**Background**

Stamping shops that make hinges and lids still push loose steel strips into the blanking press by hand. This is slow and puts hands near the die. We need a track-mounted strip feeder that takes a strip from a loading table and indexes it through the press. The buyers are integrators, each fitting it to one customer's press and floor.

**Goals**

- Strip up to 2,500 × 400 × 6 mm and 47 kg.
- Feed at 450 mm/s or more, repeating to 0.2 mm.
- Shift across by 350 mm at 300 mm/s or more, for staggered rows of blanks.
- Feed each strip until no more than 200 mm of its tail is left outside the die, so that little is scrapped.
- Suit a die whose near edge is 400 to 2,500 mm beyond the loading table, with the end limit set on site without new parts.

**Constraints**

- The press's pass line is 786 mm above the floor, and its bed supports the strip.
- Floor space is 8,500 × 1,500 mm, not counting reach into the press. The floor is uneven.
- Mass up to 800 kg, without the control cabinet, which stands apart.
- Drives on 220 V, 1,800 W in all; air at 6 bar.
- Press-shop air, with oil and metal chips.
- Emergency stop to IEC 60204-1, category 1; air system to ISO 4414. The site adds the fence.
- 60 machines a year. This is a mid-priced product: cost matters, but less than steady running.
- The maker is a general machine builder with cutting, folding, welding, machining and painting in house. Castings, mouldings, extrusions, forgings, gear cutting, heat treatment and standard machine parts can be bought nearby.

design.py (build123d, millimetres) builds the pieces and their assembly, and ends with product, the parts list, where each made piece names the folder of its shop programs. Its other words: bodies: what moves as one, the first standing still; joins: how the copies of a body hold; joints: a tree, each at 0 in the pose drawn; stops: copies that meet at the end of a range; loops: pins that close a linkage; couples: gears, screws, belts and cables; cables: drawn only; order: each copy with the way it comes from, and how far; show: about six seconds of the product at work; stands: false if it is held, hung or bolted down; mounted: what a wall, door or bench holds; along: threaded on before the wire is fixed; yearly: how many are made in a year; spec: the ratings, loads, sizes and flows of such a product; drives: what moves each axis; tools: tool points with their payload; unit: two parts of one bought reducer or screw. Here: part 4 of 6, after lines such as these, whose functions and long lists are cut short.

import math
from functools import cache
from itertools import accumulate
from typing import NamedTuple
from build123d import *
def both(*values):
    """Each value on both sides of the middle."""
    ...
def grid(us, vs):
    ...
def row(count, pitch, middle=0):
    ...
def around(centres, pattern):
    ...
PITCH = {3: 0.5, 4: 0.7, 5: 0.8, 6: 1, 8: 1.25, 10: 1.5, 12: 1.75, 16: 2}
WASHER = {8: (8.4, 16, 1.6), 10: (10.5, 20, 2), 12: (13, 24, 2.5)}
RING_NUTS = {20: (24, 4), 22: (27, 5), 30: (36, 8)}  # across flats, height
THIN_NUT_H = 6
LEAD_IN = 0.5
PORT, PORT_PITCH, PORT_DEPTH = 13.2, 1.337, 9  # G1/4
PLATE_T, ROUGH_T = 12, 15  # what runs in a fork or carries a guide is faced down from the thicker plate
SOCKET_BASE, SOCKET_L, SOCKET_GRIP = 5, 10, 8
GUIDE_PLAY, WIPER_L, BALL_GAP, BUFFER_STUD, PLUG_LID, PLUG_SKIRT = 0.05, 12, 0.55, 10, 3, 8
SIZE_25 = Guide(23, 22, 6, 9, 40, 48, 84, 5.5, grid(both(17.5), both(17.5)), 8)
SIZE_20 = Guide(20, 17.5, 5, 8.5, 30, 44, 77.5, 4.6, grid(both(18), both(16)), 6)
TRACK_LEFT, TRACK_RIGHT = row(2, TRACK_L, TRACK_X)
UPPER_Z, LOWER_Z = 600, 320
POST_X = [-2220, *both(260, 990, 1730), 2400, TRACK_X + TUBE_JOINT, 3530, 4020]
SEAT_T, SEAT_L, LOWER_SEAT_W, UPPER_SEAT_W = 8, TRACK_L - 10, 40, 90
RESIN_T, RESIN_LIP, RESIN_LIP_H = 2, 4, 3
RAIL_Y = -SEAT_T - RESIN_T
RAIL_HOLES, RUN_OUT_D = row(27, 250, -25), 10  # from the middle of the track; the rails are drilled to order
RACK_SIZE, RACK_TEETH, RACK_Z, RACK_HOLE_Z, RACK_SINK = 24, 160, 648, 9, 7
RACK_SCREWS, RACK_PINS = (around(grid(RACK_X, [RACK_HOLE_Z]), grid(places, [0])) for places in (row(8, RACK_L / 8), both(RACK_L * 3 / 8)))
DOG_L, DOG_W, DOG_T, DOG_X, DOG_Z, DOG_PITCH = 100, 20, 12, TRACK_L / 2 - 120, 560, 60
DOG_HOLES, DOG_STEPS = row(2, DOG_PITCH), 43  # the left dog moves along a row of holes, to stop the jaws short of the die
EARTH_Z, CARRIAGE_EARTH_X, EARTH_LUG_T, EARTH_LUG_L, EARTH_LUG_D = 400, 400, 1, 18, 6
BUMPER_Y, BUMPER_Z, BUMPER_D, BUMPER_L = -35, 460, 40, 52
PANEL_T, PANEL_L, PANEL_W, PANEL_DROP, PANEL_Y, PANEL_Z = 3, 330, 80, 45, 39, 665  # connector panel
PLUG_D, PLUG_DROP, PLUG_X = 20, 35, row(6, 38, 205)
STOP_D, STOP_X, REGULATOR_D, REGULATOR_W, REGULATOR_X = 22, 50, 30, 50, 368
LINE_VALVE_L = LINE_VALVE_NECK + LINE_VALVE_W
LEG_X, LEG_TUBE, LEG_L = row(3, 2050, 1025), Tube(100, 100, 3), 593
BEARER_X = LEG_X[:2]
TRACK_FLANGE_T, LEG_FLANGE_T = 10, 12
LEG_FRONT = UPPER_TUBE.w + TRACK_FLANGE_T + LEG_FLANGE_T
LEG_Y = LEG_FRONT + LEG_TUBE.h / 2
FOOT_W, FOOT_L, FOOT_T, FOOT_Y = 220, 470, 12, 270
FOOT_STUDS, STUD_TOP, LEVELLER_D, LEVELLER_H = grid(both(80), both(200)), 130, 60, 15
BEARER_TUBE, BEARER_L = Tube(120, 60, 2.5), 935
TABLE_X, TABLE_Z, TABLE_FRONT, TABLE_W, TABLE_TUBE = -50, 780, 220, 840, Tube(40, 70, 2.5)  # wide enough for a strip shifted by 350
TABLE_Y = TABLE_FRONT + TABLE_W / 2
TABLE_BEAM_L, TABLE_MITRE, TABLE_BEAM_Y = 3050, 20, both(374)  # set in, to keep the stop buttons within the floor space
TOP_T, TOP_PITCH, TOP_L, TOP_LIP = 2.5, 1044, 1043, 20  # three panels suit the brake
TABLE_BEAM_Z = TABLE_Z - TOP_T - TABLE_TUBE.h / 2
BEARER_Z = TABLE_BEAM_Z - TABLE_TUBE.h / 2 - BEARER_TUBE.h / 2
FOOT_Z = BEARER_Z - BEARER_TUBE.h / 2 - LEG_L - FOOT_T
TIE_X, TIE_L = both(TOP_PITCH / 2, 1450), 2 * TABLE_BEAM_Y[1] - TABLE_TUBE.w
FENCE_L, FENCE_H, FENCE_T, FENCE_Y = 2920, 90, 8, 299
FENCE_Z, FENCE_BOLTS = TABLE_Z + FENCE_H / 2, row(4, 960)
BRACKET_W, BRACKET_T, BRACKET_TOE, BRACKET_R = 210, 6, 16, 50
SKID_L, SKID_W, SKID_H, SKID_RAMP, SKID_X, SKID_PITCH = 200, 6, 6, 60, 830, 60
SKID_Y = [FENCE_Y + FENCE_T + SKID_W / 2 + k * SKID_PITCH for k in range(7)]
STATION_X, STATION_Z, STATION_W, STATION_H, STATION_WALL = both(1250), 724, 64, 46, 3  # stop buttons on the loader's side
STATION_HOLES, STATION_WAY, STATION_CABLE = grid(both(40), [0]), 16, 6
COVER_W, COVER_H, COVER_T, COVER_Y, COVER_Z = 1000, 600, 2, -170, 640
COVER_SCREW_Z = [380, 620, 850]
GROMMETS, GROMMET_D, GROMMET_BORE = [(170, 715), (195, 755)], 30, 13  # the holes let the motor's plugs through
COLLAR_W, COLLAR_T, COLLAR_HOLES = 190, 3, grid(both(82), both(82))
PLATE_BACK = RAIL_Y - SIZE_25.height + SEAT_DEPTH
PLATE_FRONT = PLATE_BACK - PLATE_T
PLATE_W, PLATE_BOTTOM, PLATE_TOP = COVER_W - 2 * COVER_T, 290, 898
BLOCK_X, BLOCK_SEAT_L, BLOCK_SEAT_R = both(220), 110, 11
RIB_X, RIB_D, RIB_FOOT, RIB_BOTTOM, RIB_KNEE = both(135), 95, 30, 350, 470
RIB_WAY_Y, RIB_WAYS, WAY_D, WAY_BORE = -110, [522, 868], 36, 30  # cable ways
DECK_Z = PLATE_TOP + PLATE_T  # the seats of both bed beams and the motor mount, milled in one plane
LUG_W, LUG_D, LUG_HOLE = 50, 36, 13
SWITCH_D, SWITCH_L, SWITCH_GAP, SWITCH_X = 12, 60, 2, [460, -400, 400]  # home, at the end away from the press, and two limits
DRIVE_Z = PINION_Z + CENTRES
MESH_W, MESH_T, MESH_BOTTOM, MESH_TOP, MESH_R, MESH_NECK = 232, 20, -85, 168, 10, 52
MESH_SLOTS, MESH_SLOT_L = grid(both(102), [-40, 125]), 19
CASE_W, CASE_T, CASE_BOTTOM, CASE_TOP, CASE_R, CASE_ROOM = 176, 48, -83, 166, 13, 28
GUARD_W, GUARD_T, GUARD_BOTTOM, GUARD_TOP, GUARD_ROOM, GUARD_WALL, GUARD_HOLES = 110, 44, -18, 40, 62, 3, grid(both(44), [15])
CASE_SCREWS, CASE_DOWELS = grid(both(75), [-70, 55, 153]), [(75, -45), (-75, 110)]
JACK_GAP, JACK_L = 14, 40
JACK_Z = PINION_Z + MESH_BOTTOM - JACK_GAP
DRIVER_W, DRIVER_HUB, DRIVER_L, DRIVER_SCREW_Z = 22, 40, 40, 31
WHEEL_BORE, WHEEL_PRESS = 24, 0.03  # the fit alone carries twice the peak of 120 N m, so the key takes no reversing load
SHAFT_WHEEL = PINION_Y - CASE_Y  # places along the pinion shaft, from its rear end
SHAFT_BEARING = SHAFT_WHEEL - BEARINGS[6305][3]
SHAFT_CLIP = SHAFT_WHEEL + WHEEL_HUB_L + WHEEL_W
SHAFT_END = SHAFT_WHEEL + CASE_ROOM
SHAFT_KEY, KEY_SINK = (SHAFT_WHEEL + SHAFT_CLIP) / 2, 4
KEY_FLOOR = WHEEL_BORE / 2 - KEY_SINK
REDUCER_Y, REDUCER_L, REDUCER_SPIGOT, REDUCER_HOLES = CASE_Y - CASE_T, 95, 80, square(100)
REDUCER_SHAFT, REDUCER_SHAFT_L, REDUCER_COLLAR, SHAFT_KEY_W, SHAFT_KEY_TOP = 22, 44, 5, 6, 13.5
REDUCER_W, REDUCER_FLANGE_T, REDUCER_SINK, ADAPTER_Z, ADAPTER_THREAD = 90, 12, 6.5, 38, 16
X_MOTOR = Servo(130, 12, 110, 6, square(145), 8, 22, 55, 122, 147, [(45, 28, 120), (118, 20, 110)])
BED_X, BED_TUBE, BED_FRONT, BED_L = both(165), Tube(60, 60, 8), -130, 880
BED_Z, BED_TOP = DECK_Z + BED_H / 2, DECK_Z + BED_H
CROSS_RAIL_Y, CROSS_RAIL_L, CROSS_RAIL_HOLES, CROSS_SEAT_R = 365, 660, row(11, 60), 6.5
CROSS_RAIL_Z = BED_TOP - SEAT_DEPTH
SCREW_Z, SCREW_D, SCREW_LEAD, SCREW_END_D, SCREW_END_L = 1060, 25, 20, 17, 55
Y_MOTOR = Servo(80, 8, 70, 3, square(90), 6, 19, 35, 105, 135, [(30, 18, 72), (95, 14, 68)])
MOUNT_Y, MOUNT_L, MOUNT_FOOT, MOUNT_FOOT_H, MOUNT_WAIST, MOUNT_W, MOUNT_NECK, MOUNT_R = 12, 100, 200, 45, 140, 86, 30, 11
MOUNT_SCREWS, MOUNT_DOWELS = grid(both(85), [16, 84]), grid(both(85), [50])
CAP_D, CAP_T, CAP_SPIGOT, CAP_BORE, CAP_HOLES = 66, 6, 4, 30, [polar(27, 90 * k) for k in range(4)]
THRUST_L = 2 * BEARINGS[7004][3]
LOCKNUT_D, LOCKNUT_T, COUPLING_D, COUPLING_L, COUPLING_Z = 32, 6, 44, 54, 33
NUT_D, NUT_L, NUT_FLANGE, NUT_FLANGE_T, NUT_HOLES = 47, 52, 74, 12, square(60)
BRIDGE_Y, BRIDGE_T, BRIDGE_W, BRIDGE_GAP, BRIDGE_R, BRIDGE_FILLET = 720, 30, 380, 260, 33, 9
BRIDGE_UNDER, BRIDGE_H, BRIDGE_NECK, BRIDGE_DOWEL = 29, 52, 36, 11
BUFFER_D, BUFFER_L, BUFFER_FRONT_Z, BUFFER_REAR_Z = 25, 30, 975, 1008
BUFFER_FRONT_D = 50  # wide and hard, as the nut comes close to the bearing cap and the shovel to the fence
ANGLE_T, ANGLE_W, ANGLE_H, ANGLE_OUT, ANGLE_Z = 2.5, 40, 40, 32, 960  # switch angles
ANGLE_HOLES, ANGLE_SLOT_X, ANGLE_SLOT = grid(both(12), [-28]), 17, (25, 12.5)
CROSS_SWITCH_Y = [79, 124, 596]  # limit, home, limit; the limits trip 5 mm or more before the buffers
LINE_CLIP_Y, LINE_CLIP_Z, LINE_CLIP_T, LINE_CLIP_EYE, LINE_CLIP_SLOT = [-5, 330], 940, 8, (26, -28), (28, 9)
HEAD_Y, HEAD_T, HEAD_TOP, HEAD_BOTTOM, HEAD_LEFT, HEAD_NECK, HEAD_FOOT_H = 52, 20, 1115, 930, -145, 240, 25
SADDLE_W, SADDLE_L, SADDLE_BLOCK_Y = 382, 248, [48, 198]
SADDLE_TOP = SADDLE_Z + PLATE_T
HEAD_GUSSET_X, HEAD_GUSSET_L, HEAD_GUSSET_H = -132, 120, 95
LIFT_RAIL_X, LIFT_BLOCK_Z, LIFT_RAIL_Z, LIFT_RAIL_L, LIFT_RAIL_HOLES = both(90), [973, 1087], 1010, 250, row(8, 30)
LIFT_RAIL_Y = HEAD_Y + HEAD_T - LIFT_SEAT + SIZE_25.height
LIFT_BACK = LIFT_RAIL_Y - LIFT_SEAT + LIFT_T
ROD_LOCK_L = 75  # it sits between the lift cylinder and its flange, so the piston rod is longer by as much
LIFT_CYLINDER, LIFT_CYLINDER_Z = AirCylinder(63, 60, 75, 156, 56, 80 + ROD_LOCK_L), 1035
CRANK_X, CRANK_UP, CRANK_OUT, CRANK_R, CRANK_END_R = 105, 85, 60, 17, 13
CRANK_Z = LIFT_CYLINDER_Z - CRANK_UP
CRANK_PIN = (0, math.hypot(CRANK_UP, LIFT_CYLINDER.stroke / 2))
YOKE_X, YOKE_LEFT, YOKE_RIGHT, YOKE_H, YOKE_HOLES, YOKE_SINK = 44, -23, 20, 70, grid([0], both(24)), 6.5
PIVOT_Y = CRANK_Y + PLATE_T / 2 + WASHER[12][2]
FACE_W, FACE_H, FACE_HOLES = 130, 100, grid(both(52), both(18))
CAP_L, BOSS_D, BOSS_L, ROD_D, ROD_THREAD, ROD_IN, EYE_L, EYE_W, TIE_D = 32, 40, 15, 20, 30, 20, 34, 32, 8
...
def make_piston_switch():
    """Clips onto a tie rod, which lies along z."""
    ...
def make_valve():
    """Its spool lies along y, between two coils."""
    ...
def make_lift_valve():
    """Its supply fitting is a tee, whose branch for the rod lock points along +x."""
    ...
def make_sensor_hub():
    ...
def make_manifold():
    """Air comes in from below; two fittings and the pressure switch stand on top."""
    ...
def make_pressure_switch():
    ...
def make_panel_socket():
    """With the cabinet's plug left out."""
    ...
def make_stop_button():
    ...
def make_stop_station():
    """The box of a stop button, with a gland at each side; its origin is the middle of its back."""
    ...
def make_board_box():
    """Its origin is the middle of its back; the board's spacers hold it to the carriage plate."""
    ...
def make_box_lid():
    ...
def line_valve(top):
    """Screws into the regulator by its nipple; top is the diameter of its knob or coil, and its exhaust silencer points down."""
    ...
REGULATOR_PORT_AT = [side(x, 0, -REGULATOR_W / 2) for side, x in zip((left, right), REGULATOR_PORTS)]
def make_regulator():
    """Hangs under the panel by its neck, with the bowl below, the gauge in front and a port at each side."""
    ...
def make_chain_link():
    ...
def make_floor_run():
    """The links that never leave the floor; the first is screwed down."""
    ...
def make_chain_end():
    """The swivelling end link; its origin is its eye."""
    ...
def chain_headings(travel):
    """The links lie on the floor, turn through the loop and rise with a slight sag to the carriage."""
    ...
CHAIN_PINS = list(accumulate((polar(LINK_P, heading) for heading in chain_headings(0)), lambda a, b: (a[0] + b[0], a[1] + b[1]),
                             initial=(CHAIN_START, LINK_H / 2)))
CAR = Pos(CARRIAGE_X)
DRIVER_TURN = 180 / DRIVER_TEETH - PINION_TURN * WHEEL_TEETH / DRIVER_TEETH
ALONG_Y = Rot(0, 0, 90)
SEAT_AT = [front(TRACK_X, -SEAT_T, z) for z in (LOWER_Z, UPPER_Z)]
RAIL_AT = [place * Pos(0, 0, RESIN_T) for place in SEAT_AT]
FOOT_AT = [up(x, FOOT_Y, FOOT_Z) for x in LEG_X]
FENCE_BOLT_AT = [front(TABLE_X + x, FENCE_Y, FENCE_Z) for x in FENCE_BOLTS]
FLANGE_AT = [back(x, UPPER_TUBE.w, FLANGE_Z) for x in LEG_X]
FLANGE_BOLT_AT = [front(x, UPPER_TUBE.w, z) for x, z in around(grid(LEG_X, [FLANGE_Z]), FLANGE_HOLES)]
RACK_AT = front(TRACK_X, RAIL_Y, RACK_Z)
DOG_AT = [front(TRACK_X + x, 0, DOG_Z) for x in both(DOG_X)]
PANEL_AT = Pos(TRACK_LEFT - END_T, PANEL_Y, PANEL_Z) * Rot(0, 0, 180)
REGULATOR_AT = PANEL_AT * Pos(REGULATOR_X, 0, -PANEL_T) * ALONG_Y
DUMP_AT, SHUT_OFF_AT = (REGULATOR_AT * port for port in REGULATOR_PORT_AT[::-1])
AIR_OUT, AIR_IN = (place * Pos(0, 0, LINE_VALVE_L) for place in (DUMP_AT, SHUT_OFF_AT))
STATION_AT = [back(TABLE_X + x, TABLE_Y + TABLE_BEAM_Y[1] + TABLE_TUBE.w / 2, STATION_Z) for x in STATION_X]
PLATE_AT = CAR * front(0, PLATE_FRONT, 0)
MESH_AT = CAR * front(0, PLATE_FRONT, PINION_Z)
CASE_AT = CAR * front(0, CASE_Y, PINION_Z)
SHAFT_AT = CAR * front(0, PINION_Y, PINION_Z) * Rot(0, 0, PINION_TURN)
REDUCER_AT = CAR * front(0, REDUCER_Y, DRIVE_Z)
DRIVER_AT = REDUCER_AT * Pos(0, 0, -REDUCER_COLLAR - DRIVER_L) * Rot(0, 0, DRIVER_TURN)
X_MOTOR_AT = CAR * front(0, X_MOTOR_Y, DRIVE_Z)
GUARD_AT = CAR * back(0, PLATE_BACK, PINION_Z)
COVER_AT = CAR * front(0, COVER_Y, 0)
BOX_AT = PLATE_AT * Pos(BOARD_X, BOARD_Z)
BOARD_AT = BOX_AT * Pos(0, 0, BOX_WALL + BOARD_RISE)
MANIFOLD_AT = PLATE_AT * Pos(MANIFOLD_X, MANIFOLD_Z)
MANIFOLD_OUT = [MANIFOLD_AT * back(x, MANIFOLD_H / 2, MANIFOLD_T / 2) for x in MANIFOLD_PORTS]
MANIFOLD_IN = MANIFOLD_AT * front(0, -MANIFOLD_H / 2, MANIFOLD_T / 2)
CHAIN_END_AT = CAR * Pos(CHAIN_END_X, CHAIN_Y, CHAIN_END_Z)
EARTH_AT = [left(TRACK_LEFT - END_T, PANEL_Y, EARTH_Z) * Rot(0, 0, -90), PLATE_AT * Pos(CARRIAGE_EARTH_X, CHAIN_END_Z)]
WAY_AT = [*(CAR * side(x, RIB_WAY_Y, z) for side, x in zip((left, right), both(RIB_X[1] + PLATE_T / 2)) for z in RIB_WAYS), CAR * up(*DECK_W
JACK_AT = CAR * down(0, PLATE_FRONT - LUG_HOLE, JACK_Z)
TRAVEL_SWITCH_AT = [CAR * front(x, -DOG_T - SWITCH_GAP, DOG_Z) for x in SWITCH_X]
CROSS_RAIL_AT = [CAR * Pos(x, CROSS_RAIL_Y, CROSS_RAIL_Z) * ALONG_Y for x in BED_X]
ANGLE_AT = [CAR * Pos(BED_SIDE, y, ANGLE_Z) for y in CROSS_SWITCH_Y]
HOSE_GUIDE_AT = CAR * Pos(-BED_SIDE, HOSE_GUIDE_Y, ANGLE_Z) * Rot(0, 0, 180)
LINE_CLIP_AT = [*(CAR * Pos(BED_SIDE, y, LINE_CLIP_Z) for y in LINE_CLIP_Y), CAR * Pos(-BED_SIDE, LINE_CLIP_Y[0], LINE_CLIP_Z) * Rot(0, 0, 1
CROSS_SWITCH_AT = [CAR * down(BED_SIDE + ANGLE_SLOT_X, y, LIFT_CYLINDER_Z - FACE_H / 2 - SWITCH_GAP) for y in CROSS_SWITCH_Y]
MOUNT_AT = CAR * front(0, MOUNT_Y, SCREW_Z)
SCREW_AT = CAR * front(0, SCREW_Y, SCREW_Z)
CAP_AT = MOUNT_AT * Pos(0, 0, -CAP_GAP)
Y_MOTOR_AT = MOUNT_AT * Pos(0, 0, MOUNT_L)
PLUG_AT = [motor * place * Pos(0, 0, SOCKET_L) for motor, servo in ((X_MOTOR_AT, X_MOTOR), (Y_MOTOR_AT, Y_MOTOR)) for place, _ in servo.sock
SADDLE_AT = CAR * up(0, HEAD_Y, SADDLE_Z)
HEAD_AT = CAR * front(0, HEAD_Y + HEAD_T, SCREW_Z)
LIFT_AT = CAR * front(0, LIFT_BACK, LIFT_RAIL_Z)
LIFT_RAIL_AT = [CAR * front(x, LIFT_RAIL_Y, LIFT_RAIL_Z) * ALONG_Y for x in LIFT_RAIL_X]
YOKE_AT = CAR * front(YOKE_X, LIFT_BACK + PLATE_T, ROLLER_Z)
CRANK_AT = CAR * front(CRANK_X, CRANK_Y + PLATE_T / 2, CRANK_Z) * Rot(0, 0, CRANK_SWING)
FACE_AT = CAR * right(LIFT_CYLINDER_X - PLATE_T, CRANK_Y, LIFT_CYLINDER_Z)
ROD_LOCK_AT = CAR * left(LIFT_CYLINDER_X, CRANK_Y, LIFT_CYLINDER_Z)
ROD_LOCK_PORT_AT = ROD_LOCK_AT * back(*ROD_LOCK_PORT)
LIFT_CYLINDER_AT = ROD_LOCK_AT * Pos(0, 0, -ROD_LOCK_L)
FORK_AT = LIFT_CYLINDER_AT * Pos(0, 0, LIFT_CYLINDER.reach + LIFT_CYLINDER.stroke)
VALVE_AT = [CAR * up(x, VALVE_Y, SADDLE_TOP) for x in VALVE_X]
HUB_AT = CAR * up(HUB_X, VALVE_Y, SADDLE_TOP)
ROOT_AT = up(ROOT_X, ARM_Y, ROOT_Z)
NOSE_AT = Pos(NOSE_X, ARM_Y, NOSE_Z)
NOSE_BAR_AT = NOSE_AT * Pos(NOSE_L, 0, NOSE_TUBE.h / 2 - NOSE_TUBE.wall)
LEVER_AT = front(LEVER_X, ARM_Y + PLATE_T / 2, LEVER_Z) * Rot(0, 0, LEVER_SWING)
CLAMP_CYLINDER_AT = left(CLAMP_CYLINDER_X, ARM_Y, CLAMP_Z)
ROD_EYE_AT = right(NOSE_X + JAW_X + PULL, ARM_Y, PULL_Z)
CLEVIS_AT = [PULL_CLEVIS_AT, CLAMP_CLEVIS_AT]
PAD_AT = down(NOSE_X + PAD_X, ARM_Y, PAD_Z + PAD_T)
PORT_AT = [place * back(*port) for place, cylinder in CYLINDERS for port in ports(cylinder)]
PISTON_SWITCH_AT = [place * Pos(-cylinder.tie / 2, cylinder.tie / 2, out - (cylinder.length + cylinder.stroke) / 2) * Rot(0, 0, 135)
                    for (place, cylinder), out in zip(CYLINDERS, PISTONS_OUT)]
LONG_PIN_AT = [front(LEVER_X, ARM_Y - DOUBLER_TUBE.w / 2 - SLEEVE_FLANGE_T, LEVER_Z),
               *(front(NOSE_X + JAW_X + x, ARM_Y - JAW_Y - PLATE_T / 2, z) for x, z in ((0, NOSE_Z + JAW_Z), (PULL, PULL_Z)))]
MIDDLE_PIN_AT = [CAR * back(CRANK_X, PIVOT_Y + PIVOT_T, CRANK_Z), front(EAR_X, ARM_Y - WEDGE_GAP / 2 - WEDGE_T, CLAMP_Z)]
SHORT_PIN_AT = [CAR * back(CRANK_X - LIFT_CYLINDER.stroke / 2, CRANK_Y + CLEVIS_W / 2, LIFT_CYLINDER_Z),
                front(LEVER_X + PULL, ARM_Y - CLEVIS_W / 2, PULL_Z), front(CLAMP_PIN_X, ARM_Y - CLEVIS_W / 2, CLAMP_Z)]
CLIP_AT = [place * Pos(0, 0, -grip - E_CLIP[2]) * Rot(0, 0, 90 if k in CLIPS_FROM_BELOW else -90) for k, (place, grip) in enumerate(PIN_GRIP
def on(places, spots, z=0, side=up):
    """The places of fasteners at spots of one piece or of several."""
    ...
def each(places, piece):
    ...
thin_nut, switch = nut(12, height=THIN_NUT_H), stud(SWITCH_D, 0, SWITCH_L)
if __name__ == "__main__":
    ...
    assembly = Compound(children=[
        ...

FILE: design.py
        *each(SEAT_AT, make_rail_bed()),  # Rail bed
        *each(RAIL_AT, rail(SIZE_25, SEAT_L, RAIL_HOLES)),  # Travel rail
        *each(on(RAIL_AT, UPPER_RAIL_HOLES, SIZE_25.rail_h - SIZE_25.sink), cap_screw(6, 25)),  # Travel rail screw
        *each([RACK_AT * Pos(0, 0, -RESIN_T)], make_rack_bed()),  # Rack bed
        *each([RACK_AT], make_rack()),  # Rack
        *each(on(RACK_AT, RACK_SCREWS, RACK_SIZE - RACK_SINK), cap_screw(6, 30)),  # Rack screw
        *each(on(RACK_AT, RACK_PINS, RAIL_Y + 1), stud(6, 0, 30)),  # Rack dowel
        *each(DOG_AT, make_switch_dog()),  # Switch dog
        *each(on(DOG_AT, grid(DOG_HOLES, [0]), DOG_T), sunk_screw(5, 20)),  # Dog screw
        *each([right(TRACK_LEFT, BUMPER_Y, BUMPER_Z), left(TRACK_RIGHT, BUMPER_Y, BUMPER_Z)], buffer(BUMPER_D, BUMPER_L, 10)),  # Bumper
        *each([PANEL_AT], make_connector_panel()),  # Connector panel
        *each(on(PANEL_AT, grid(PLUG_X, [0])), make_panel_socket()),  # Panel socket
        *each(on(PANEL_AT, grid(PLUG_X, [0]), -PANEL_T, down), nut(PLUG_D, *RING_NUTS[PLUG_D])),  # Socket nut
        *each(on(PANEL_AT, [(STOP_X, 0)]) + on(STATION_AT, [(0, 0)], STATION_H), make_stop_button()),  # Stop button
        *each(on(PANEL_AT, [(STOP_X, 0)], -PANEL_T, down), nut(STOP_D, *RING_NUTS[STOP_D])),  # Button nut
        *each(STATION_AT, make_stop_station()),  # Stop station
        *each(on(STATION_AT, STATION_HOLES, STATION_WALL), cap_screw(4, 8)),  # Station screw
        *each([REGULATOR_AT], make_regulator()),  # Filter regulator
        *each(on(PANEL_AT, [(REGULATOR_X, 0)]), nut(REGULATOR_D, *RING_NUTS[REGULATOR_D])),  # Regulator nut
        *each([SHUT_OFF_AT], line_valve(34)),  # Shut-off valve
        *each([DUMP_AT], line_valve(24)),  # Dump valve
        *each(EARTH_AT, make_earth_lug()),  # Earth lug

        *each(on(EARTH_AT, [(0, 0)], EARTH_LUG_T), cap_screw(6, 12)),  # Earth screw

        *each(FOOT_AT, make_foot()),  # Foot
        *each(on(FOOT_AT, FOOT_STUDS, -FOOT_Z), make_levelling_foot()),  # Levelling foot
        *each(on(FOOT_AT, FOOT_STUDS, 0, down), nut(16)),  # Levelling nut
        *each(on(FOOT_AT, FOOT_STUDS, FOOT_T), nut(16)),  # Foot nut
        *each([up(x, LEG_Y, FOOT_Z + FOOT_T) for x in LEG_X], make_leg()),  # Leg
        *each(on(FLANGE_AT, [(0, 0)], TRACK_FLANGE_T), make_leg_flange()),  # Leg flange
        *each([up(LEG_X[-1], LEG_Y, FOOT_Z + FOOT_T + LEG_L)], tube_plug(LEG_TUBE)),  # Leg plug
        *each([up(x, LEG_FRONT, BEARER_Z) for x in BEARER_X], make_bearer()),  # Bearer
        *each([back(x, LEG_FRONT + BEARER_L, BEARER_Z) for x in BEARER_X], tube_plug(BEARER_TUBE)),  # Bearer plug
        *each([up(TABLE_X, TABLE_Y + y, TABLE_BEAM_Z) for y in TABLE_BEAM_Y], make_table_beam()),  # Table beam
        *each([up(TABLE_X + x, TABLE_Y, TABLE_BEAM_Z) for x in TIE_X], make_table_tie()),  # Table tie
        *each([up(TABLE_X + x, TABLE_Y, TABLE_Z) for x in row(3, TOP_PITCH)], make_table_top()),  # Table top
        *each([up(SKID_X, y, TABLE_Z) for y in SKID_Y], make_skid()),  # Skid
        *each(FENCE_BOLT_AT, make_fence_bracket()),  # Fence bracket
        *each([front(TABLE_X, FENCE_Y + FENCE_T, FENCE_Z)], make_fence()),  # Fence
        *each(on(FENCE_BOLT_AT, [(0, 0)], BRACKET_T), ring(*WASHER[10])),  # Fence washer
        *each(on(FENCE_BOLT_AT, [(0, 0)], BRACKET_T + WASHER[10][2]), bolt(10, 16)),  # Fence bolt

        *each([Pos(CHAIN_X, CHAIN_Y, LINK_H / 2)], make_floor_run()),  # Chain floor run
        *each([Pos(x, CHAIN_Y, z) * Rot(0, -heading, 0) for (x, z), heading in zip(CHAIN_PINS, chain_headings(0))], make_chain_link()),  # Chain link
        *each([CHAIN_END_AT], make_chain_end()),  # Chain end
        *each(on(CHAIN_END_AT, CHAIN_END_HOLES, LINK_BAR[1] - LINK_H / 2), cap_screw(6, 16)),  # Chain end screw
        *each(on(CHAIN_END_AT, CHAIN_END_HOLES, -LINK_H / 2 - SHELF_T, down), nut(6)),  # Chain end nut
        *each([CAR * Pos(SHELF_X, PLATE_FRONT, SHELF_Z)], make_chain_shelf()),  # Chain shelf
        *each(on(PLATE_AT, SHELF_TAB_HOLES, SHELF_T), cap_screw(8, 16)),  # Shelf screw

        *each([MESH_AT * Pos(0, 0, -PLATE_T)], make_carriage_plate()),  # Carriage plate
        *each([CAR * right(x - PLATE_T / 2, PLATE_FRONT, PLATE_TOP) for x in RIB_X], make_rib()),  # Rib
        *each([CAR * up(0, 0, PLATE_TOP)], make_deck()),  # Deck
        *each([CAR * left(x + PLATE_T / 2, PLATE_BACK, PLATE_TOP) * Rot(0, 0, 180) for x in RIB_X], make_gusset()),  # Gusset
        *each([*(CAR * right(x, PLATE_BACK, BUMPER_Z) * Rot(0, 0, -90) for x in (-PLATE_W / 2, PLATE_W / 2 - PLATE_T)), CAR * down(0, PLATE_FRONT, JACK_Z)], make_lug()),  # Lug
        *each([CAR * front(x, RAIL_Y, z) for z in (LOWER_Z, UPPER_Z) for x in BLOCK_X], guide_block(SIZE_25)),  # Travel block
        *each(on(MESH_AT, around(BLOCK_SEATS, SIZE_25.holes)), cap_screw(6, 18)),  # Travel block screw
        *each([COVER_AT * Pos(0, COVER_Z)], make_cover()),  # Cover
        *each([CAR * side(x, PLATE_BACK - PLATE_T / 2, z) for side, x in ((left, -COVER_W / 2), (right, COVER_W / 2)) for z in COVER_SCREW_Z], button_screw(5, 10)),  # Cover screw
        *each(on(COVER_AT * Pos(0, DRIVE_Z), COLLAR_HOLES, -COVER_T, down), make_clinch_nut()),  # Clinch nut
        *each([COVER_AT * Pos(0, DRIVE_Z) * Rot(0, 0, turn) for turn in (0, 180)], make_collar()),  # Collar
        *each(on(COVER_AT * Pos(0, DRIVE_Z), COLLAR_HOLES, COLLAR_T), button_screw(4, 8)),  # Collar screw
        *each(on(COVER_AT, GROMMETS), grommet(GROMMET_D, GROMMET_BORE, COVER_T)),  # Grommet
        *each(WAY_AT, grommet(WAY_D, WAY_BORE, PLATE_T)),  # Way grommet
        *each([BOX_AT], make_board_box()),  # Board box
        *each([BOX_AT * Pos(0, 0, BOX_H)], make_box_lid()),  # Box lid
        *each(on(BOX_AT, BOX_SCREWS, BOX_H + BOX_WALL), cap_screw(4, 12)),  # Lid screw
        *each([BOARD_AT], make_junction_board()),  # Junction board
        *each(on(BOARD_AT, BOARD_HOLES, -BOARD_RISE), make_standoff()),  # Standoff
        *each(on(BOARD_AT, BOARD_HOLES, BOARD_T), cap_screw(3, 6)),  # Board screw
        *each([MANIFOLD_AT], make_manifold()),  # Manifold
        *each(on(MANIFOLD_AT, MANIFOLD_HOLES, MANIFOLD_T), cap_screw(5, 35)),  # Manifold screw
        *each([*MANIFOLD_OUT[:2], AIR_OUT, AIR_IN, MANIFOLD_IN, ROD_LOCK_PORT_AT], make_fitting()),  # Fitting
        *each(PORT_AT, make_throttle()),  # Throttle
        *each(MANIFOLD_OUT[2:], make_pressure_switch()),  # Pressure switch
        *each(TRAVEL_SWITCH_AT + CROSS_SWITCH_AT, switch),  # Proximity switch
        *each(on(PLATE_AT, grid(SWITCH_X, [DOG_Z])) + on(ANGLE_AT, [(ANGLE_SLOT_X, 0)]) + on(ANGLE_AT, [(ANGLE_SLOT_X, 0)], -ANGLE_T, down), thin_nut),  # Switch nut

        *each([MESH_AT], make_mesh_plate()),  # Mesh plate
        *each(on(MESH_AT, MESH_SLOTS, MESH_T), ring(*WASHER[10])),  # Mesh washer
        *each(on(MESH_AT, MESH_SLOTS, MESH_T + WASHER[10][2]), cap_screw(10, 35)),  # Mesh screw
        *each([JACK_AT * Pos(0, 0, JACK_L - JACK_GAP)], bolt(8, JACK_L)),  # Jack screw
        *each([JACK_AT * Pos(0, 0, PLATE_T)], nut(8)),  # Jack nut
        *each([CASE_AT], make_gear_case()),  # Gear case
        *each(on(CASE_AT, CASE_SCREWS, CASE_T), cap_screw(6, 60)),  # Case screw
        *each(on(CASE_AT, CASE_DOWELS, -12), stud(6, 0, 24)),  # Case dowel
        *each([SHAFT_AT], make_pinion_shaft()),  # Pinion shaft
        *each([SHAFT_AT * Pos(0, 0, SHAFT_BEARING)], inner_ring(6305)),  # Pinion bearing inner
        *each([SHAFT_AT * Pos(0, 0, SHAFT_BEARING)], outer_ring(6305)),  # Pinion bearing outer
        *each([SHAFT_AT * Pos(0, 0, SHAFT_END)], inner_ring(6204)),  # Wheel bearing inner
        *each([SHAFT_AT * Pos(0, 0, SHAFT_END)], outer_ring(6204)),  # Wheel bearing outer
        *each([SHAFT_AT * right(KEY_FLOOR, 0, SHAFT_KEY)], make_key()),  # Key
        *each([SHAFT_AT * Pos(0, 0, SHAFT_WHEEL)], make_gear_wheel()),  # Gear wheel
        *each([SHAFT_AT * Pos(0, 0, SHAFT_CLIP)], circlip(WHEEL_BORE)),  # Wheel circlip
        *each([GUARD_AT], make_pinion_guard()),  # Pinion guard
        *each(on(GUARD_AT, GUARD_HOLES, GUARD_T), cap_screw(5, 50)),  # Guard screw
        *each([DRIVER_AT], make_drive_gear()),  # Drive gear
        *each([DRIVER_AT * right(SHAFT_KEY_TOP + 6, 0, DRIVER_SCREW_Z)], stud(5, -6, 0)),  # Set screw
        *each([REDUCER_AT], make_reducer()),  # Reducer
        *each([REDUCER_AT * Rot(0, 0, DRIVER_TURN)], make_reducer_output()),  # Reducer output
        *each([REDUCER_AT], make_reducer_input()),  # Reducer input
        *each(on(REDUCER_AT, REDUCER_HOLES, CASE_ROOM + REDUCER_SINK - CASE_T, down), cap_screw(6, 25)),  # Reducer screw
        *each([X_MOTOR_AT], servo_case(X_MOTOR)),  # Travel motor
        *each([X_MOTOR_AT], servo_rotor(X_MOTOR)),  # Travel rotor
        *each(on(X_MOTOR_AT, X_MOTOR.holes, X_MOTOR.flange_t), cap_screw(8, 25)),  # Travel motor screw
        *each([PLUG_AT[0]], servo_plug(X_MOTOR, 0)),  # Travel power plug
        *each([PLUG_AT[1]], servo_plug(X_MOTOR, 1)),  # Travel encoder plug

        *each([CAR * up(x, BED_MIDDLE, BED_Z) for x in BED_X], make_bed_beam()),  # Bed beam
        *each([CAR * side(x, y, BED_Z) for side, y in ((front, BED_FRONT), (back, BED_FRONT + BED_L)) for x in BED_X], tube_plug(BED_TUBE)),  # Bed plug
        *each(on(CAR, BED_SCREWS, PLATE_TOP, down), cap_screw(8, 20)),  # Bed screw
        *each(on(CAR, DECK_DOWELS, DECK_Z - 10), stud(8, 0, 16)),  # Deck dowel
        *each(CROSS_RAIL_AT, rail(SIZE_20, CROSS_RAIL_L, CROSS_RAIL_HOLES)),  # Cross rail
        *each(on(CROSS_RAIL_AT, grid(CROSS_RAIL_HOLES, [0]), SIZE_20.rail_h - SIZE_20.sink), cap_screw(5, 16)),  # Cross rail screw
        *each(ANGLE_AT, make_switch_angle()),  # Switch angle
        *each([HOSE_GUIDE_AT], make_hose_guide()),  # Hose guide
        *each([HOSE_GUIDE_AT * Pos(ANGLE_SLOT_X)], make_oval_grommet()),  # Oval grommet
        *each([place * right(ANGLE_T, y, z) for place in [*ANGLE_AT, HOSE_GUIDE_AT] for y, z in ANGLE_HOLES], cap_screw(4, 10)),  # Angle screw
        *each(LINE_CLIP_AT, make_line_clip()),  # Line clip
        *each([place * right(LINE_CLIP_T) for place in LINE_CLIP_AT], cap_screw(4, 16)),  # Clip screw
        *each([MOUNT_AT], make_motor_mount()),  # Motor mount
        *each([MOUNT_AT * back(u, MOUNT_BASE + MOUNT_FOOT_H, z) for u, z in MOUNT_SCREWS], cap_screw(8, 55)),  # Mount screw
        *each([CAP_AT], make_bearing_cap()),  # Bearing cap
        *each(on(CAP_AT, CAP_HOLES, -CAP_T, down), cap_screw(5, 16)),  # Cap screw
        *each([SCREW_AT], make_ball_screw()),  # Ball screw
        *each([SCREW_AT * Pos(0, 0, z) for z in (0, THRUST_L / 2)], inner_ring(7004)),  # Thrust bearing inner
        *each([SCREW_AT * Pos(0, 0, z) for z in (0, THRUST_L / 2)], outer_ring(7004)),  # Thrust bearing outer
        *each([SCREW_AT * Pos(0, 0, THRUST_L)], make_locknut()),  # Locknut
        *each([SCREW_AT * Pos(0, 0, COUPLING_Z)], make_coupling()),  # Coupling
        *each([Y_MOTOR_AT], servo_case(Y_MOTOR)),  # Cross motor
        *each([Y_MOTOR_AT], servo_rotor(Y_MOTOR)),  # Cross rotor
        *each(on(Y_MOTOR_AT, Y_MOTOR.holes, Y_MOTOR.flange_t), cap_screw(6, 20)),  # Cross motor screw
        *each([PLUG_AT[2]], servo_plug(Y_MOTOR, 0)),  # Cross power plug
        *each([PLUG_AT[3]], servo_plug(Y_MOTOR, 1)),  # Cross encoder plug
        *each([SCREW_AT * Pos(0, 0, -TAIL_BEARING)], inner_ring(6004)),  # Tail bearing inner
        *each([SCREW_AT * Pos(0, 0, -TAIL_BEARING)], outer_ring(6004)),  # Tail bearing outer
        *each([SCREW_AT * down(0, 0, -TAIL_CLIP)], circlip(JOURNAL)),  # Tail circlip
        *each([CAR * front(0, BRIDGE_Y + BRIDGE_T, SCREW_Z)], make_tail_bridge()),  # Tail bridge
        *each(on(CAR, grid(BED_X, [BRIDGE_SCREW_Y]), BED_TOP + BRIDGE_H), cap_screw(8, 60)),  # Bridge screw
        *each(on(CAR * Pos(BRIDGE_DOWEL), grid(BED_X, [BRIDGE_SCREW_Y]), BED_TOP + BRIDGE_H, down), stud(6, 0, 60)),  # Bridge dowel
        *each([CAR * back(0, MOUNT_Y, BUFFER_FRONT_Z)], buffer(BUFFER_FRONT_D, BUFFER_L, 10)),  # Front buffer
        *each([CAR * front(0, BRIDGE_Y, BUFFER_REAR_Z)], buffer(BUFFER_D, BUFFER_L, 6)),  # Buffer

        *each([SADDLE_AT], make_saddle()),  # Saddle
        *each([HEAD_AT], make_head_plate()),  # Head plate
        *each(on(SADDLE_AT, HEAD_DOWELS, PLATE_T - 10) + on(SADDLE_AT, [PIVOT_DOWEL], -10), stud(8, 0, 20)),  # Head dowel
        *each(on(SADDLE_AT, HEAD_SCREWS, 0, down), cap_screw(10, 30)),  # Head screw
        *each([CAR * right(HEAD_GUSSET_X - PLATE_T / 2, HEAD_Y + HEAD_T, SADDLE_TOP)], make_head_gusset()),  # Head gusset
        *each(on(HEAD_AT, GUSSET_FACE_SCREWS, HEAD_T), cap_screw(6, 30)),  # Gusset screw
        *each([FACE_AT * Pos(0, 0, -PLATE_T)], make_head_cheek()),  # Head cheek
        *each(on(FACE_AT, CHEEK_HEAD_SCREWS), cap_screw(8, 25)),  # Cheek screw
        *each(on(SADDLE_AT, GUSSET_FOOT_SCREWS, 0, down) + on(FACE_AT, CHEEK_SADDLE_SCREWS), cap_screw(6, 25)),  # Saddle screw
        *each([CAR * front(CRANK_X, PIVOT_Y, CRANK_Z)], make_pivot_block()),  # Pivot block
        *each(on(SADDLE_AT, PIVOT_SCREWS, PLATE_T), cap_screw(8, 25)),  # Pivot screw
        *each([CAR * Pos(x, HEAD_Y + y, CROSS_RAIL_Z) * ALONG_Y for x, y in grid(BED_X, SADDLE_BLOCK_Y)], guide_block(SIZE_20)),  # Cross block
        *each(on(SADDLE_AT, SADDLE_SCREWS, PLATE_T), cap_screw(5, 16)),  # Cross block screw
        *each([HEAD_AT * Pos(0, 0, HEAD_T)], make_ball_nut()),  # Ball nut
        *each(on(HEAD_AT, NUT_HOLES, 0, down), cap_screw(6, 40)),  # Nut screw
        *each(on(HEAD_AT, NUT_HOLES, HEAD_T + NUT_FLANGE_T), nut(6)),  # Flange nut
        *each([CAR * front(x, LIFT_RAIL_Y, z) * ALONG_Y for x, z in grid(LIFT_RAIL_X, LIFT_BLOCK_Z)], guide_block(SIZE_25)),  # Lift block
        *each(on(HEAD_AT, LIFT_BLOCK_SCREWS, HEAD_T), cap_screw(6, 25)),  # Lift block screw
        *each([FACE_AT], make_cylinder_flange()),  # Cylinder flange
        *each(on(FACE_AT, FACE_HOLES, PLATE_T), cap_screw(8, 25)),  # Cylinder flange screw
        *each(on(FACE_AT, tie_rods(LIFT_CYLINDER), 0, down), cap_screw(8, 100)),  # Cylinder screw
        *each([ROD_LOCK_AT], make_rod_lock()),  # Rod lock
        *each([LIFT_CYLINDER_AT], cylinder_caps(LIFT_CYLINDER)),  # Lift cylinder
        *each([LIFT_CYLINDER_AT * down(0, 0, -CAP_L)], barrel(LIFT_CYLINDER)),  # Lift barrel
        *each([LIFT_CYLINDER_AT * Pos(0, 0, LIFT_CYLINDER.stroke)], piston(LIFT_CYLINDER)),  # Lift piston
        *each([FORK_AT], make_lift_fork()),  # Lift fork
        *each([CRANK_AT], make_bell_crank()),  # Bell crank
        *each([CRANK_AT * down()], ring(*WASHER[12])),  # Crank washer
        *each([CRANK_AT * Pos(-CRANK_OUT, 0, PLATE_T)], make_cam_follower()),  # Cam follower
        *each([CRANK_AT * down(-CRANK_OUT)], nut(10, height=THIN_NUT_H - 1)),  # Follower nut
        *each(VALVE_AT[:1], make_valve()),  # Valve
        *each(VALVE_AT[1:], make_lift_valve()),  # Lift valve
        *each(on(VALVE_AT, VALVE_HOLES, VALVE_H), cap_screw(4, 45)),  # Valve screw
        *each([HUB_AT], make_sensor_hub()),  # Sensor hub
        *each(on(HUB_AT, HUB_HOLES, HUB_H), cap_screw(4, 30)),  # Hub screw

        *each([LIFT_AT], make_lift_plate()),  # Lift plate
        *each(LIFT_RAIL_AT, rail(SIZE_25, LIFT_RAIL_L, LIFT_RAIL_HOLES)),  # Lift rail
        *each(on(LIFT_RAIL_AT, grid(LIFT_RAIL_HOLES, [0]), SIZE_25.rail_h - SIZE_25.sink), cap_screw(6, 25)),  # Lift rail screw
        *each([YOKE_AT], make_yoke()),  # Yoke
        *each(on(YOKE_AT, YOKE_HOLES, YOKE_SINK, down), cap_screw(6, 16)),  # Yoke screw
        *each([up(ROOT_X, LIFT_BACK, OUTRIGGER_Z)], make_outrigger()),  # Outrigger
        *each([ROOT_AT], make_root_plate()),  # Root plate
        *each(on(ROOT_AT, ROOT_DOWELS, -SHIM_T), make_root_shim()),  # Root shim
        *each(on(ROOT_AT, ROOT_SCREWS, ROOT_H - ROOT_SINK), cap_screw(12, 70)),  # Root screw
        *each(on(ROOT_AT, ROOT_DOWELS, -SHIM_T - ROOT_PAD_T), stud(12, 0, 30)),  # Root dowel

        *each([up(ARM_FRONT, ARM_Y, ARM_Z)], make_arm()),  # Arm
        *each([left(ARM_FRONT, ARM_Y, ARM_Z)], make_arm_cap()),  # Arm cap
        *each([right(ARM_FRONT + ARM_L, ARM_Y, ARM_Z)], tube_plug(ARM_TUBE)),  # Arm plug
        *each([up(ROOT_X, ARM_Y, ARM_TOP)], make_root_pad()),  # Root pad
        *each([front(ROOT_CHEEK_X, ARM_Y + y, ARM_Z) for y in (-ARM_TUBE.w / 2, ARM_TUBE.w / 2 + ROOT_CHEEK_T)], make_root_cheek()),  # Root cheek
        *each([up(DOUBLER_FRONT, ARM_Y, LEVER_Z)], make_doubler()),  # Doubler
        *each([right(DOUBLER_FRONT + DOUBLER_L, ARM_Y, LEVER_Z)], tube_plug(DOUBLER_TUBE)),  # Doubler plug
        *each([up(STRAP_X, ARM_Y, ARM_TOP)], make_strap()),  # Strap
        *each([front(WEDGE_X, ARM_Y + y, DOUBLER_TOP) for y in (-WEDGE_GAP / 2, WEDGE_GAP / 2 + WEDGE_T)], make_wedge_cheek()),  # Wedge cheek
        *each([up(WEDGE_X, ARM_Y, DOUBLER_TOP)], make_wedge_roof()),  # Wedge roof
        *each([CLAMP_CYLINDER_AT], cylinder_caps(CLAMP_CYLINDER, eye=True)),  # Clamp cylinder
        *each([CLAMP_CYLINDER_AT * down(0, 0, -CAP_L)], barrel(CLAMP_CYLINDER)),  # Clamp barrel

        *each([CLAMP_CYLINDER_AT * Pos(0, 0, CLAMP_OUT)], piston(CLAMP_CYLINDER)),  # Clamp piston
        *each(PISTON_SWITCH_AT, make_piston_switch()),  # Piston switch
        *each([LEVER_AT], make_lever()),  # Lever
        *each([side(LEVER_X, ARM_Y + y, LEVER_Z) for side, y in zip((front, back), both(DOUBLER_TUBE.w / 2))], make_pivot_sleeve()),  # Pivot sleeve
        *each([*on(CRANK_AT, [(0, 0), CRANK_PIN]), *on(LEVER_AT, [(0, 0), *LEVER_ENDS]), *(NOSE_AT * front(JAW_X, y, JAW_Z) for y in (PLATE_T - GRIP_W / 2, GRIP_W / 2))], ring(PIN_D, BUSH_D, PLATE_T)),  # Bush
        *each(CLEVIS_AT, make_clevis()),  # Clevis
        *each([*on([FORK_AT, *CLEVIS_AT], [(0, 0)], -CLEVIS_L, down), ROD_EYE_AT * Pos(0, 0, ROD_EYE_L)], thin_nut),  # Rod nut
        *each([ROD_EYE_AT * down(0, 0, ROD_EYE_L - PULL_IN)], stud(12, -PULL_L, 0)),  # Pull rod
        *each([ROD_EYE_AT], make_rod_eye()),  # Rod eye
        *each(LONG_PIN_AT, make_long_pin()),  # Long pin
        *each(MIDDLE_PIN_AT, make_middle_pin()),  # Middle pin
        *each(SHORT_PIN_AT, make_short_pin()),  # Short pin
        *each(CLIP_AT, clip(*E_CLIP, E_CLIP[0] - 1)),  # Pin clip
        *each([NOSE_AT], make_nose()),  # Nose
        *each([NOSE_BAR_AT], make_nose_bar()),  # Nose bar
        *each(on(NOSE_AT, grid(NOSE_SCREWS, [0]), ARM_TOP - NOSE_Z), button_screw(8, 16)),  # Nose screw
        *each(on(NOSE_BAR_AT * Pos(-NOSE_L), grid(NOSE_DOWELS, [0]), -NOSE_BAR_T), stud(8, 0, 18)),  # Nose dowel
        *each([NOSE_AT], make_gripper_body()),  # Gripper body
        *each(on(NOSE_AT, grid(SPIGOT_SCREWS, [0]), NOSE_TUBE.h / 2), button_screw(6, 12)),  # Spigot screw
        *each([NOSE_AT * Pos(0, 0, GRIP_BOTTOM)], make_shovel()),  # Shovel
        *each(on(NOSE_AT, SHOVEL_SCREWS, GRIP_BOTTOM - SHOVEL_T + LEAD_IN, down), sunk_screw(6, 20)),  # Shovel screw
        *each([NOSE_AT * front(JAW_X, y + PLATE_T / 2, JAW_Z) for y in both(JAW_Y)], make_jaw()),  # Jaw
        *each([PAD_AT], make_grip_pad()),  # Grip pad
        *each(on(PAD_AT, grid([0], both(JAW_Y)), PAD_LAND), sunk_screw(5, 16)),  # Pad screw
    ])


# ================================================================ Bill of materials
GREY, GREEN, YELLOW, BLACK = "#8e8c93 paint", "#1a2420 paint", "#e6b000 paint", "#1c1c1e paint"
S235, ALUMINIUM, C45, ALLOY = "mild steel S235", "aluminium 6061-T6", "steel C45", "alloy steel 42CrMo4"
BLACKENED, ZINC, BRIGHT, PLASTIC = "blackened steel", "zinc steel", "steel", "black plastic"


def made(material, finish, *threads):
    return {"material": material, "finish": finish, **({"threads": list(threads)} if threads else {})}


def standard(name, finish=BLACKENED):
    return {"bought": name, "finish": finish}


def bought(name, material, finish, grams, *threads):
    return {"bought": name, "material": material, "finish": finish, "grams": grams, **({"threads": list(threads)} if threads else {})}


def male(d, start, end, pitch=None):
    return {"male": True, "d": d, "pitch": pitch or PITCH[d], "from": [0, 0, start], "to": [0, 0, end]}


def female(d, places, depth, pitch=None):
    """Tapped holes that go down from each place."""
    return [{"male": False, "d": d, "pitch": pitch or PITCH[d], "from": list(place.position), "to": list((place * Pos(0, 0, -depth)).position)}
            for place in places]


def block_row(name, guide, grams):
    return bought(name, C45, BRIGHT, grams, *female(guide.screw, on(Pos(), guide.holes, guide.height), guide.thread))


def ring_nut(d):
    return bought(f"panel nut M{d}x1.5", "brass C360", "nickel", round(d ** 3 / 1200), *female(d, [down()], RING_NUTS[d][1], 1.5))


def port_threads(cylinder):
    return female(PORT, [back(*port) for port in ports(cylinder)], PORT_DEPTH + 1, PORT_PITCH)


def rod_thread(cylinder):
    tip = cylinder.reach - CLEVIS_L + ROD_IN
    return male(12, tip, tip - ROD_THREAD)


def socket_threads(servo):
    return [thread | {"male": True} for place, d in servo.sockets for thread in female(d, [place * Pos(0, 0, SOCKET_L)], SOCKET_L, 1)]


def servo_plug_row(use, servo, number):
    d = servo.sockets[number][1]
    return bought(f"keyed {use} plug with M{d}x1 nut and cord grip", "PA6", PLASTIC, 2 * d, *female(d, [down(0, 0, -SOCKET_GRIP)], SOCKET_GRIP, 1))


def fitting_row(name, grams):
    return bought(name, "brass C360", "nickel", grams, male(PORT, 0, 1 - PORT_DEPTH, PORT_PITCH))


def line_valve_row(name, finish, grams):
    return bought(name, "aluminium A380", finish, grams, male(PORT, 0, 1 - PORT_DEPTH, PORT_PITCH), *female(PORT, [up(0, 0, LINE_VALVE_L)], PORT_DEPTH + 1, PORT_PITCH))


def plug_row(tube):
    return bought(f"ribbed tube plug {tube.w} x {tube.h}", "LDPE", PLASTIC, round(tube.w * tube.h / 200))


TRAVEL_SERVO = "servo motor 130 mm, 220 V 1 kW, 4.8 N m, 2000 rpm, with encoder"
CROSS_SERVO = "servo motor 80 mm, 220 V 750 W, 2.4 N m, 3000 rpm, with encoder"
REDUCER, BALL_SCREW, THRUST = "planetary reducer 90 mm, 5:1, with clamp hub and tapped flange", "ball screw 25 x 20 with flanged nut", "angular contact ball bearing 7004"
PINION_BEARING = "sealed ball bearing 6305-2RS C3"
LIFT_AIR, CLAMP_AIR = (f"tie-rod air cylinder, SC series, {cylinder.bore} x {cylinder.stroke}, magnetic piston, ordered with M12 rod end and G1/4 ports"
                       for cylinder in (LIFT_CYLINDER, CLAMP_CYLINDER))
LIFT_AIR += f", piston rod {ROD_LOCK_L} mm longer for a rod lock"
CHAIN = "drag chain 42 x 80, pitch 62.5"
RESIN, BOX = "steel-filled epoxy casting resin for bedding guides", f"junction box IP65, {BOX_L} x {BOX_W}, with nine cable glands and a clear gasketed lid"
LINKS = [f"link {k + 1}" for k in range(CHAIN_LINKS)]

# Each row: the piece, and how many of it ride on which body. Every screw and nut that travels is set with medium threadlocker.
# The six lengths of rack, the two matched lengths of each travel rail, and the links of the chain's floor run, are each drawn as one piece
# The cam follower's roller turns on needles on its stud; both are drawn as one piece
# The six panel sockets are drawn alike; each has its own insert and keying
BILL = {
    "Upper beam": (made(S235, GREY), {"frame": 1}),
    "Upper beam extension": (made(S235, GREY), {"frame": 1}),
    "Lower beam": (made(S235, GREY), {"frame": 1}),
    "Lower beam extension": (made(S235, GREY), {"frame": 1}),
    "Post": (made(S235, GREY), {"frame": len(POST_X)}),
    "Post gusset": (made(S235, GREY), {"frame": len(POST_X)}),
    "Upper seat": (made(S235, GREY), {"frame": 1}),
    "Upper seat extension": (made(S235, GREY), {"frame": 1}),
    "Lower seat": (made(S235, GREY), {"frame": 1}),
    "Lower seat extension": (made(S235, GREY), {"frame": 1}),
    "End plate": (made(S235, GREY), {"frame": 2}),
    "Track flange": (made(S235, GREEN), {"frame": len(LEG_X)}),
    "Flange washer": (standard("ISO7089 M12"), {"frame": len(FLANGE_BOLT_AT)}),
    "Flange bolt": (standard("ISO4017 M12x25"), {"frame": len(FLANGE_BOLT_AT)}),
    "Rail bed": (bought(RESIN, "resin", "dark grey plastic", 1200), {"frame": 2}),
    "Travel rail": (bought(f"profile rail size 25 x {SEAT_L}", C45, BRIGHT, 21200), {"frame": 2}),
    "Travel rail screw": (standard("ISO4762 M6x25"), {"frame": 2 * len(RAIL_HOLES)}),
    "Rack bed": (bought(RESIN, "resin", "dark grey plastic", 470), {"frame": 1}),
    "Rack": (bought("gear rack module 2, 24 x 24, matched set of six lengths", C45, BRIGHT, 24000), {"frame": 1}),
    "Rack screw": (standard("ISO4762 M6x30"), {"frame": len(UPPER_RACK_HOLES)}),
    "Rack dowel": (standard("ISO2338 6x30", BRIGHT), {"frame": len(UPPER_RACK_DOWELS)}),
    "Switch dog": (made(S235, ZINC), {"frame": 2}),
    "Dog screw": (standard("ISO10642 M5x20"), {"frame": 4}),
    "Bumper": (bought("rubber bumper 40 x 52 on an M10 stud", "rubber", "black rubber", 110, male(10, 0, -BUFFER_STUD)), {"frame": 2}),
    "Connector panel": (made(S235, GREY), {"frame": 1}),
    "Panel socket": (bought("keyed panel socket M20, 250 V 25 A, with sealed backshell and cord grip", "zinc", "nickel", 45, male(PLUG_D, 0, -12, 1.5)), {"frame": len(PLUG_X)}),
    "Socket nut": (ring_nut(PLUG_D), {"frame": len(PLUG_X)}),
    "Stop button": (bought("emergency stop button 22 mm, 24 V, two break contacts", "PA6", "red plastic", 60, male(STOP_D, 0, -12, 1.5)), {"frame": 1 + len(STATION_X)}),
    "Button nut": (ring_nut(STOP_D), {"frame": 1}),
    "Stop station": (bought("box for one 22 mm button, IP65, with two cable glands", "PC", "#e6b000 plastic", 90, *female(STOP_D, [up(0, 0, STATION_H)], 2 * STATION_WALL, 1.5)),
                     {"frame": len(STATION_X)}),
    "Station screw": (standard("ISO4762 M4x8"), {"frame": 2 * len(STATION_X)}),
    "Filter regulator": (bought("air filter regulator G1/4 with gauge, 10 bar", "aluminium A380", "light grey paint", 420, *female(PORT, REGULATOR_PORT_AT, PORT_DEPTH + 1, PORT_PITCH),
                                male(REGULATOR_D, 0, 16, 1.5)), {"frame": 1}),
    "Regulator nut": (ring_nut(REGULATOR_D), {"frame": 1}),
    "Shut-off valve": (line_valve_row("lockable 3/2 shut-off valve G1/4, venting, with silencer", "red paint", 190), {"frame": 1}),
    "Dump valve": (line_valve_row("soft-start and dump valve G1/4, coil 24 V 3 W, vents without current, with silencer", BLACK, 260), {"frame": 1}),
    "Earth lug": (bought("ring cable lug M6 for 6 mm2", "copper", "tin", 3), {"frame": 1, "carriage": 1}),
    "Earth screw": (standard("ISO4762 M6x12", ZINC), {"frame": 1, "carriage": 1}),
    "Foot": (made(S235, GREEN), {"frame": len(LEG_X)}),
    "Levelling foot": (bought("levelling foot M16 x 130", C45, BLACKENED, 380, male(16, STUD_TOP, LEVELLER_H)), {"frame": 4 * len(LEG_X)}),
    "Levelling nut": (standard("ISO4032 M16"), {"frame": 4 * len(LEG_X)}),
    "Foot nut": (standard("ISO4032 M16"), {"frame": 4 * len(LEG_X)}),
    "Leg": (made(S235, GREEN), {"frame": len(LEG_X)}),
    "Leg flange": (made(S235, GREEN), {"frame": len(LEG_X)}),
    "Leg plug": (plug_row(LEG_TUBE), {"frame": 1}),
    "Bearer": (made(S235, GREEN), {"frame": 2}),
    "Bearer plug": (plug_row(BEARER_TUBE), {"frame": 2}),
    "Table beam": (made(S235, GREEN), {"frame": 2}),
    "Table tie": (made(S235, GREEN), {"frame": len(TIE_X)}),
    "Table top": (made("stainless steel 430", "stainless steel"), {"frame": 3}),
    "Skid": (made("stainless steel 430", "stainless steel"), {"frame": len(SKID_Y)}),
    "Fence bracket": (made(S235, GREY), {"frame": len(FENCE_BOLTS)}),
    "Fence": (made(S235, YELLOW), {"frame": 1}),
    "Fence washer": (standard("ISO7089 M10", ZINC), {"frame": len(FENCE_BOLTS)}),
    "Fence bolt": (standard("ISO4017 M10x16", ZINC), {"frame": len(FENCE_BOLTS)}),
    "Chain floor run": (bought(f"{CHAIN}, {FLOOR_LINKS} links with end bracket and strain relief", "PA6-GF30", PLASTIC, 105 * FLOOR_LINKS), {"frame": 1}),
    "Chain link": (bought(f"{CHAIN}, link", "PA6-GF30", PLASTIC, 105), dict.fromkeys(LINKS, 1)),
    "Chain end": (bought(f"{CHAIN}, end bracket with strain relief", "PA6-GF30", PLASTIC, 190), {"carriage": 1}),
    "Chain end screw": (standard("ISO4762 M6x16"), {"carriage": 4}),
    "Chain end nut": (standard("ISO4032 M6"), {"carriage": 4}),
    "Chain shelf": (made(S235, YELLOW), {"carriage": 1}),
    "Shelf screw": (standard("ISO4762 M8x16"), {"carriage": 2}),
    "Carriage plate": (made(S235, YELLOW, *female(SWITCH_D, on(Pos(), on_plate(grid(SWITCH_X, [DOG_Z])), PLATE_T), PLATE_T, 1)), {"carriage": 1}),
    "Rib": (made(S235, YELLOW), {"carriage": 2}),
    "Deck": (made(S235, YELLOW), {"carriage": 1}),
    "Gusset": (made(S235, YELLOW), {"carriage": 2}),
    "Lug": (made(S235, YELLOW, *female(8, [up(0, LUG_HOLE, PLATE_T)], PLATE_T)), {"carriage": 3}),
    "Travel block": (block_row("linear guide block size 25", SIZE_25, 510), {"carriage": 4}),
    "Travel block screw": (standard("ISO4762 M6x18"), {"carriage": 16}),
    "Cover": (made("steel DC01", YELLOW), {"carriage": 1}),
    "Cover screw": (standard("ISO7380 M5x10"), {"carriage": 2 * len(COVER_SCREW_Z)}),
    "Clinch nut": (standard("CLINCH M4", ZINC), {"carriage": 4}),
    "Collar": (made(S235, BLACK), {"carriage": 2}),
    "Collar screw": (standard("ISO7380 M4x8"), {"carriage": 4}),
    "Grommet": (bought(f"slit cable grommet {GROMMET_D} x {GROMMET_BORE}", "rubber", "black rubber", 7), {"carriage": 2}),
    "Way grommet": (bought(f"slit cable grommet {WAY_D} x {WAY_BORE} for {PLATE_T} mm plate", "rubber", "black rubber", 8), {"carriage": len(WAY_AT)}),
    "Board box": (bought(BOX, "PC", "light grey plastic", 230, *female(4, on(Pos(), BOX_SCREWS, BOX_H), 12)), {"carriage": 1}),
    "Box lid": (bought(BOX, "PC", "clear", 85), {"carriage": 1}),
    "Lid screw": (standard("ISO4762 M4x12"), {"carriage": len(BOX_SCREWS)}),
    "Junction board": (made("FR4", "green plastic"), {"carriage": 1}),
    "Standoff": (bought("hexagon spacer M3 x 15", "brass C360", "brass", 3, male(3, 0, -STANDOFF_STUD), *female(3, [up(0, 0, BOARD_RISE)], STANDOFF_STUD)), {"carriage": len(BOARD_HOLES)}),
    "Board screw": (standard("ISO4762 M3x6"), {"carriage": len(BOARD_HOLES)}),
    "Manifold": (bought("air manifold, 4 x G1/4", ALUMINIUM, "aluminium", 220, *female(PORT, [front(0, -MANIFOLD_H / 2, MANIFOLD_T / 2),
                 *(back(x, MANIFOLD_H / 2, MANIFOLD_T / 2) for x in MANIFOLD_PORTS)], PORT_DEPTH + 1, PORT_PITCH)), {"carriage": 1}),
    "Manifold screw": (standard("ISO4762 M5x35"), {"carriage": 2}),
    "Fitting": (fitting_row("push-in fitting G1/4", 18), [("carriage", 2), ("frame", 2), ("carriage", 1), ("head", 1)]),
    "Throttle": (fitting_row("push-in fitting G1/4 with one-way flow control and locknut", 30), {"head": 2, "clamp cylinder": 2}),
    "Pressure switch": (fitting_row("pressure switch G1/4, 24 V, 4 bar", 70), {"carriage": 1}),
    "Proximity switch": (bought("inductive proximity sensor M12, 24 V, 4 mm range", "brass C360", "nickel", 30, male(SWITCH_D, 0, SWITCH_L, 1)), {"carriage": 6}),
    "Switch nut": (standard("ISO4035 M12x1", ZINC), {"carriage": 9}),
    "Mesh plate": (made(ALUMINIUM, "aluminium"), {"carriage": 1}),
    "Mesh washer": (standard("ISO7089 M10"), {"carriage": 4}),
    "Mesh screw": (standard("ISO4762 M10x35"), {"carriage": 4}),
    "Jack screw": (standard(f"ISO4017 M8x{JACK_L}"), {"carriage": 1}),
    "Jack nut": (standard("ISO4032 M8"), {"carriage": 1}),
    "Gear case": (made(ALUMINIUM, "aluminium"), {"carriage": 1}),
    "Case screw": (standard("ISO4762 M6x60"), {"carriage": len(CASE_SCREWS)}),
    "Case dowel": (standard("ISO2338 6x24", BRIGHT), {"carriage": 2}),
    "Pinion shaft": (made(ALLOY, BRIGHT), {"pinion": 1}),
    "Pinion bearing inner": (bought(PINION_BEARING, "bearing steel 100Cr6", BRIGHT, 70), {"pinion": 1}),
    "Pinion bearing outer": (bought(PINION_BEARING, "bearing steel 100Cr6", BRIGHT, 160), {"carriage": 1}),
    "Wheel bearing inner": (standard("BEARING 6204", BRIGHT), {"pinion": 1}),
    "Wheel bearing outer": (standard("BEARING 6204", BRIGHT), {"carriage": 1}),
    "Key": (bought("parallel key DIN 6885, 8 x 7 x 20", C45, BRIGHT, 8), {"pinion": 1}),
    "Gear wheel": (made(ALLOY, BRIGHT), {"pinion": 1}),
    "Wheel circlip": (bought("circlip DIN 471, 24", "spring steel", BLACKENED, 2) | {"flexible": True}, {"pinion": 1}),
    "Pinion guard": (made(ALUMINIUM, "aluminium"), {"carriage": 1}),
    "Guard screw": (standard("ISO4762 M5x50"), {"carriage": 2}),
    "Drive gear": (made(ALLOY, BRIGHT), {"reducer shaft": 1}),
    "Set screw": (standard("ISO4026 M5x6"), {"reducer shaft": 1}),
    "Reducer": (bought(REDUCER, ALUMINIUM, BLACK, 2750, *female(6, on(Pos(), REDUCER_HOLES, 0, down), REDUCER_FLANGE_T + 2),
                       *female(X_MOTOR.screw, on(Pos(), X_MOTOR.holes, REDUCER_L), ADAPTER_THREAD)), {"carriage": 1}),
    "Reducer output": (bought(REDUCER, ALLOY, BRIGHT, 500), {"reducer shaft": 1}),
    "Reducer input": (bought(REDUCER, ALLOY, BRIGHT, 450), {"travel rotor": 1}),
    "Reducer screw": (standard("ISO4762 M6x25"), {"carriage": 4}),
    "Travel motor": (bought(TRAVEL_SERVO, "aluminium A380", BLACK, 4700, *socket_threads(X_MOTOR)), {"carriage": 1}),
    "Travel rotor": (bought(TRAVEL_SERVO, C45, BRIGHT, 1700), {"travel rotor": 1}),
    "Travel motor screw": (standard("ISO4762 M8x25"), {"carriage": 4}),
    "Travel power plug": (servo_plug_row("motor", X_MOTOR, 0), {"carriage": 1}),
    "Travel encoder plug": (servo_plug_row("encoder", X_MOTOR, 1), {"carriage": 1}),
    "Bed beam": (made(S235, BLACK), {"carriage": 2}),
    "Bed plug": (plug_row(BED_TUBE), {"carriage": 4}),
    "Bed screw": (standard("ISO4762 M8x20"), {"carriage": len(BED_SCREWS)}),
    "Deck dowel": (standard("ISO2338 8x16", BRIGHT), {"carriage": len(DECK_DOWELS)}),
    "Cross rail": (bought(f"profile rail size 20 x {CROSS_RAIL_L}", C45, BRIGHT, 1460), {"carriage": 2}),
    "Cross rail screw": (standard("ISO4762 M5x16"), {"carriage": 2 * len(CROSS_RAIL_HOLES)}),
    "Switch angle": (made(S235, ZINC), {"carriage": len(CROSS_SWITCH_Y)}),
    "Hose guide": (made(S235, ZINC), {"carriage": 1}),
    "Oval grommet": (bought("oval cable grommet 32 x 15", "rubber", "black rubber", 2), {"carriage": 1}),
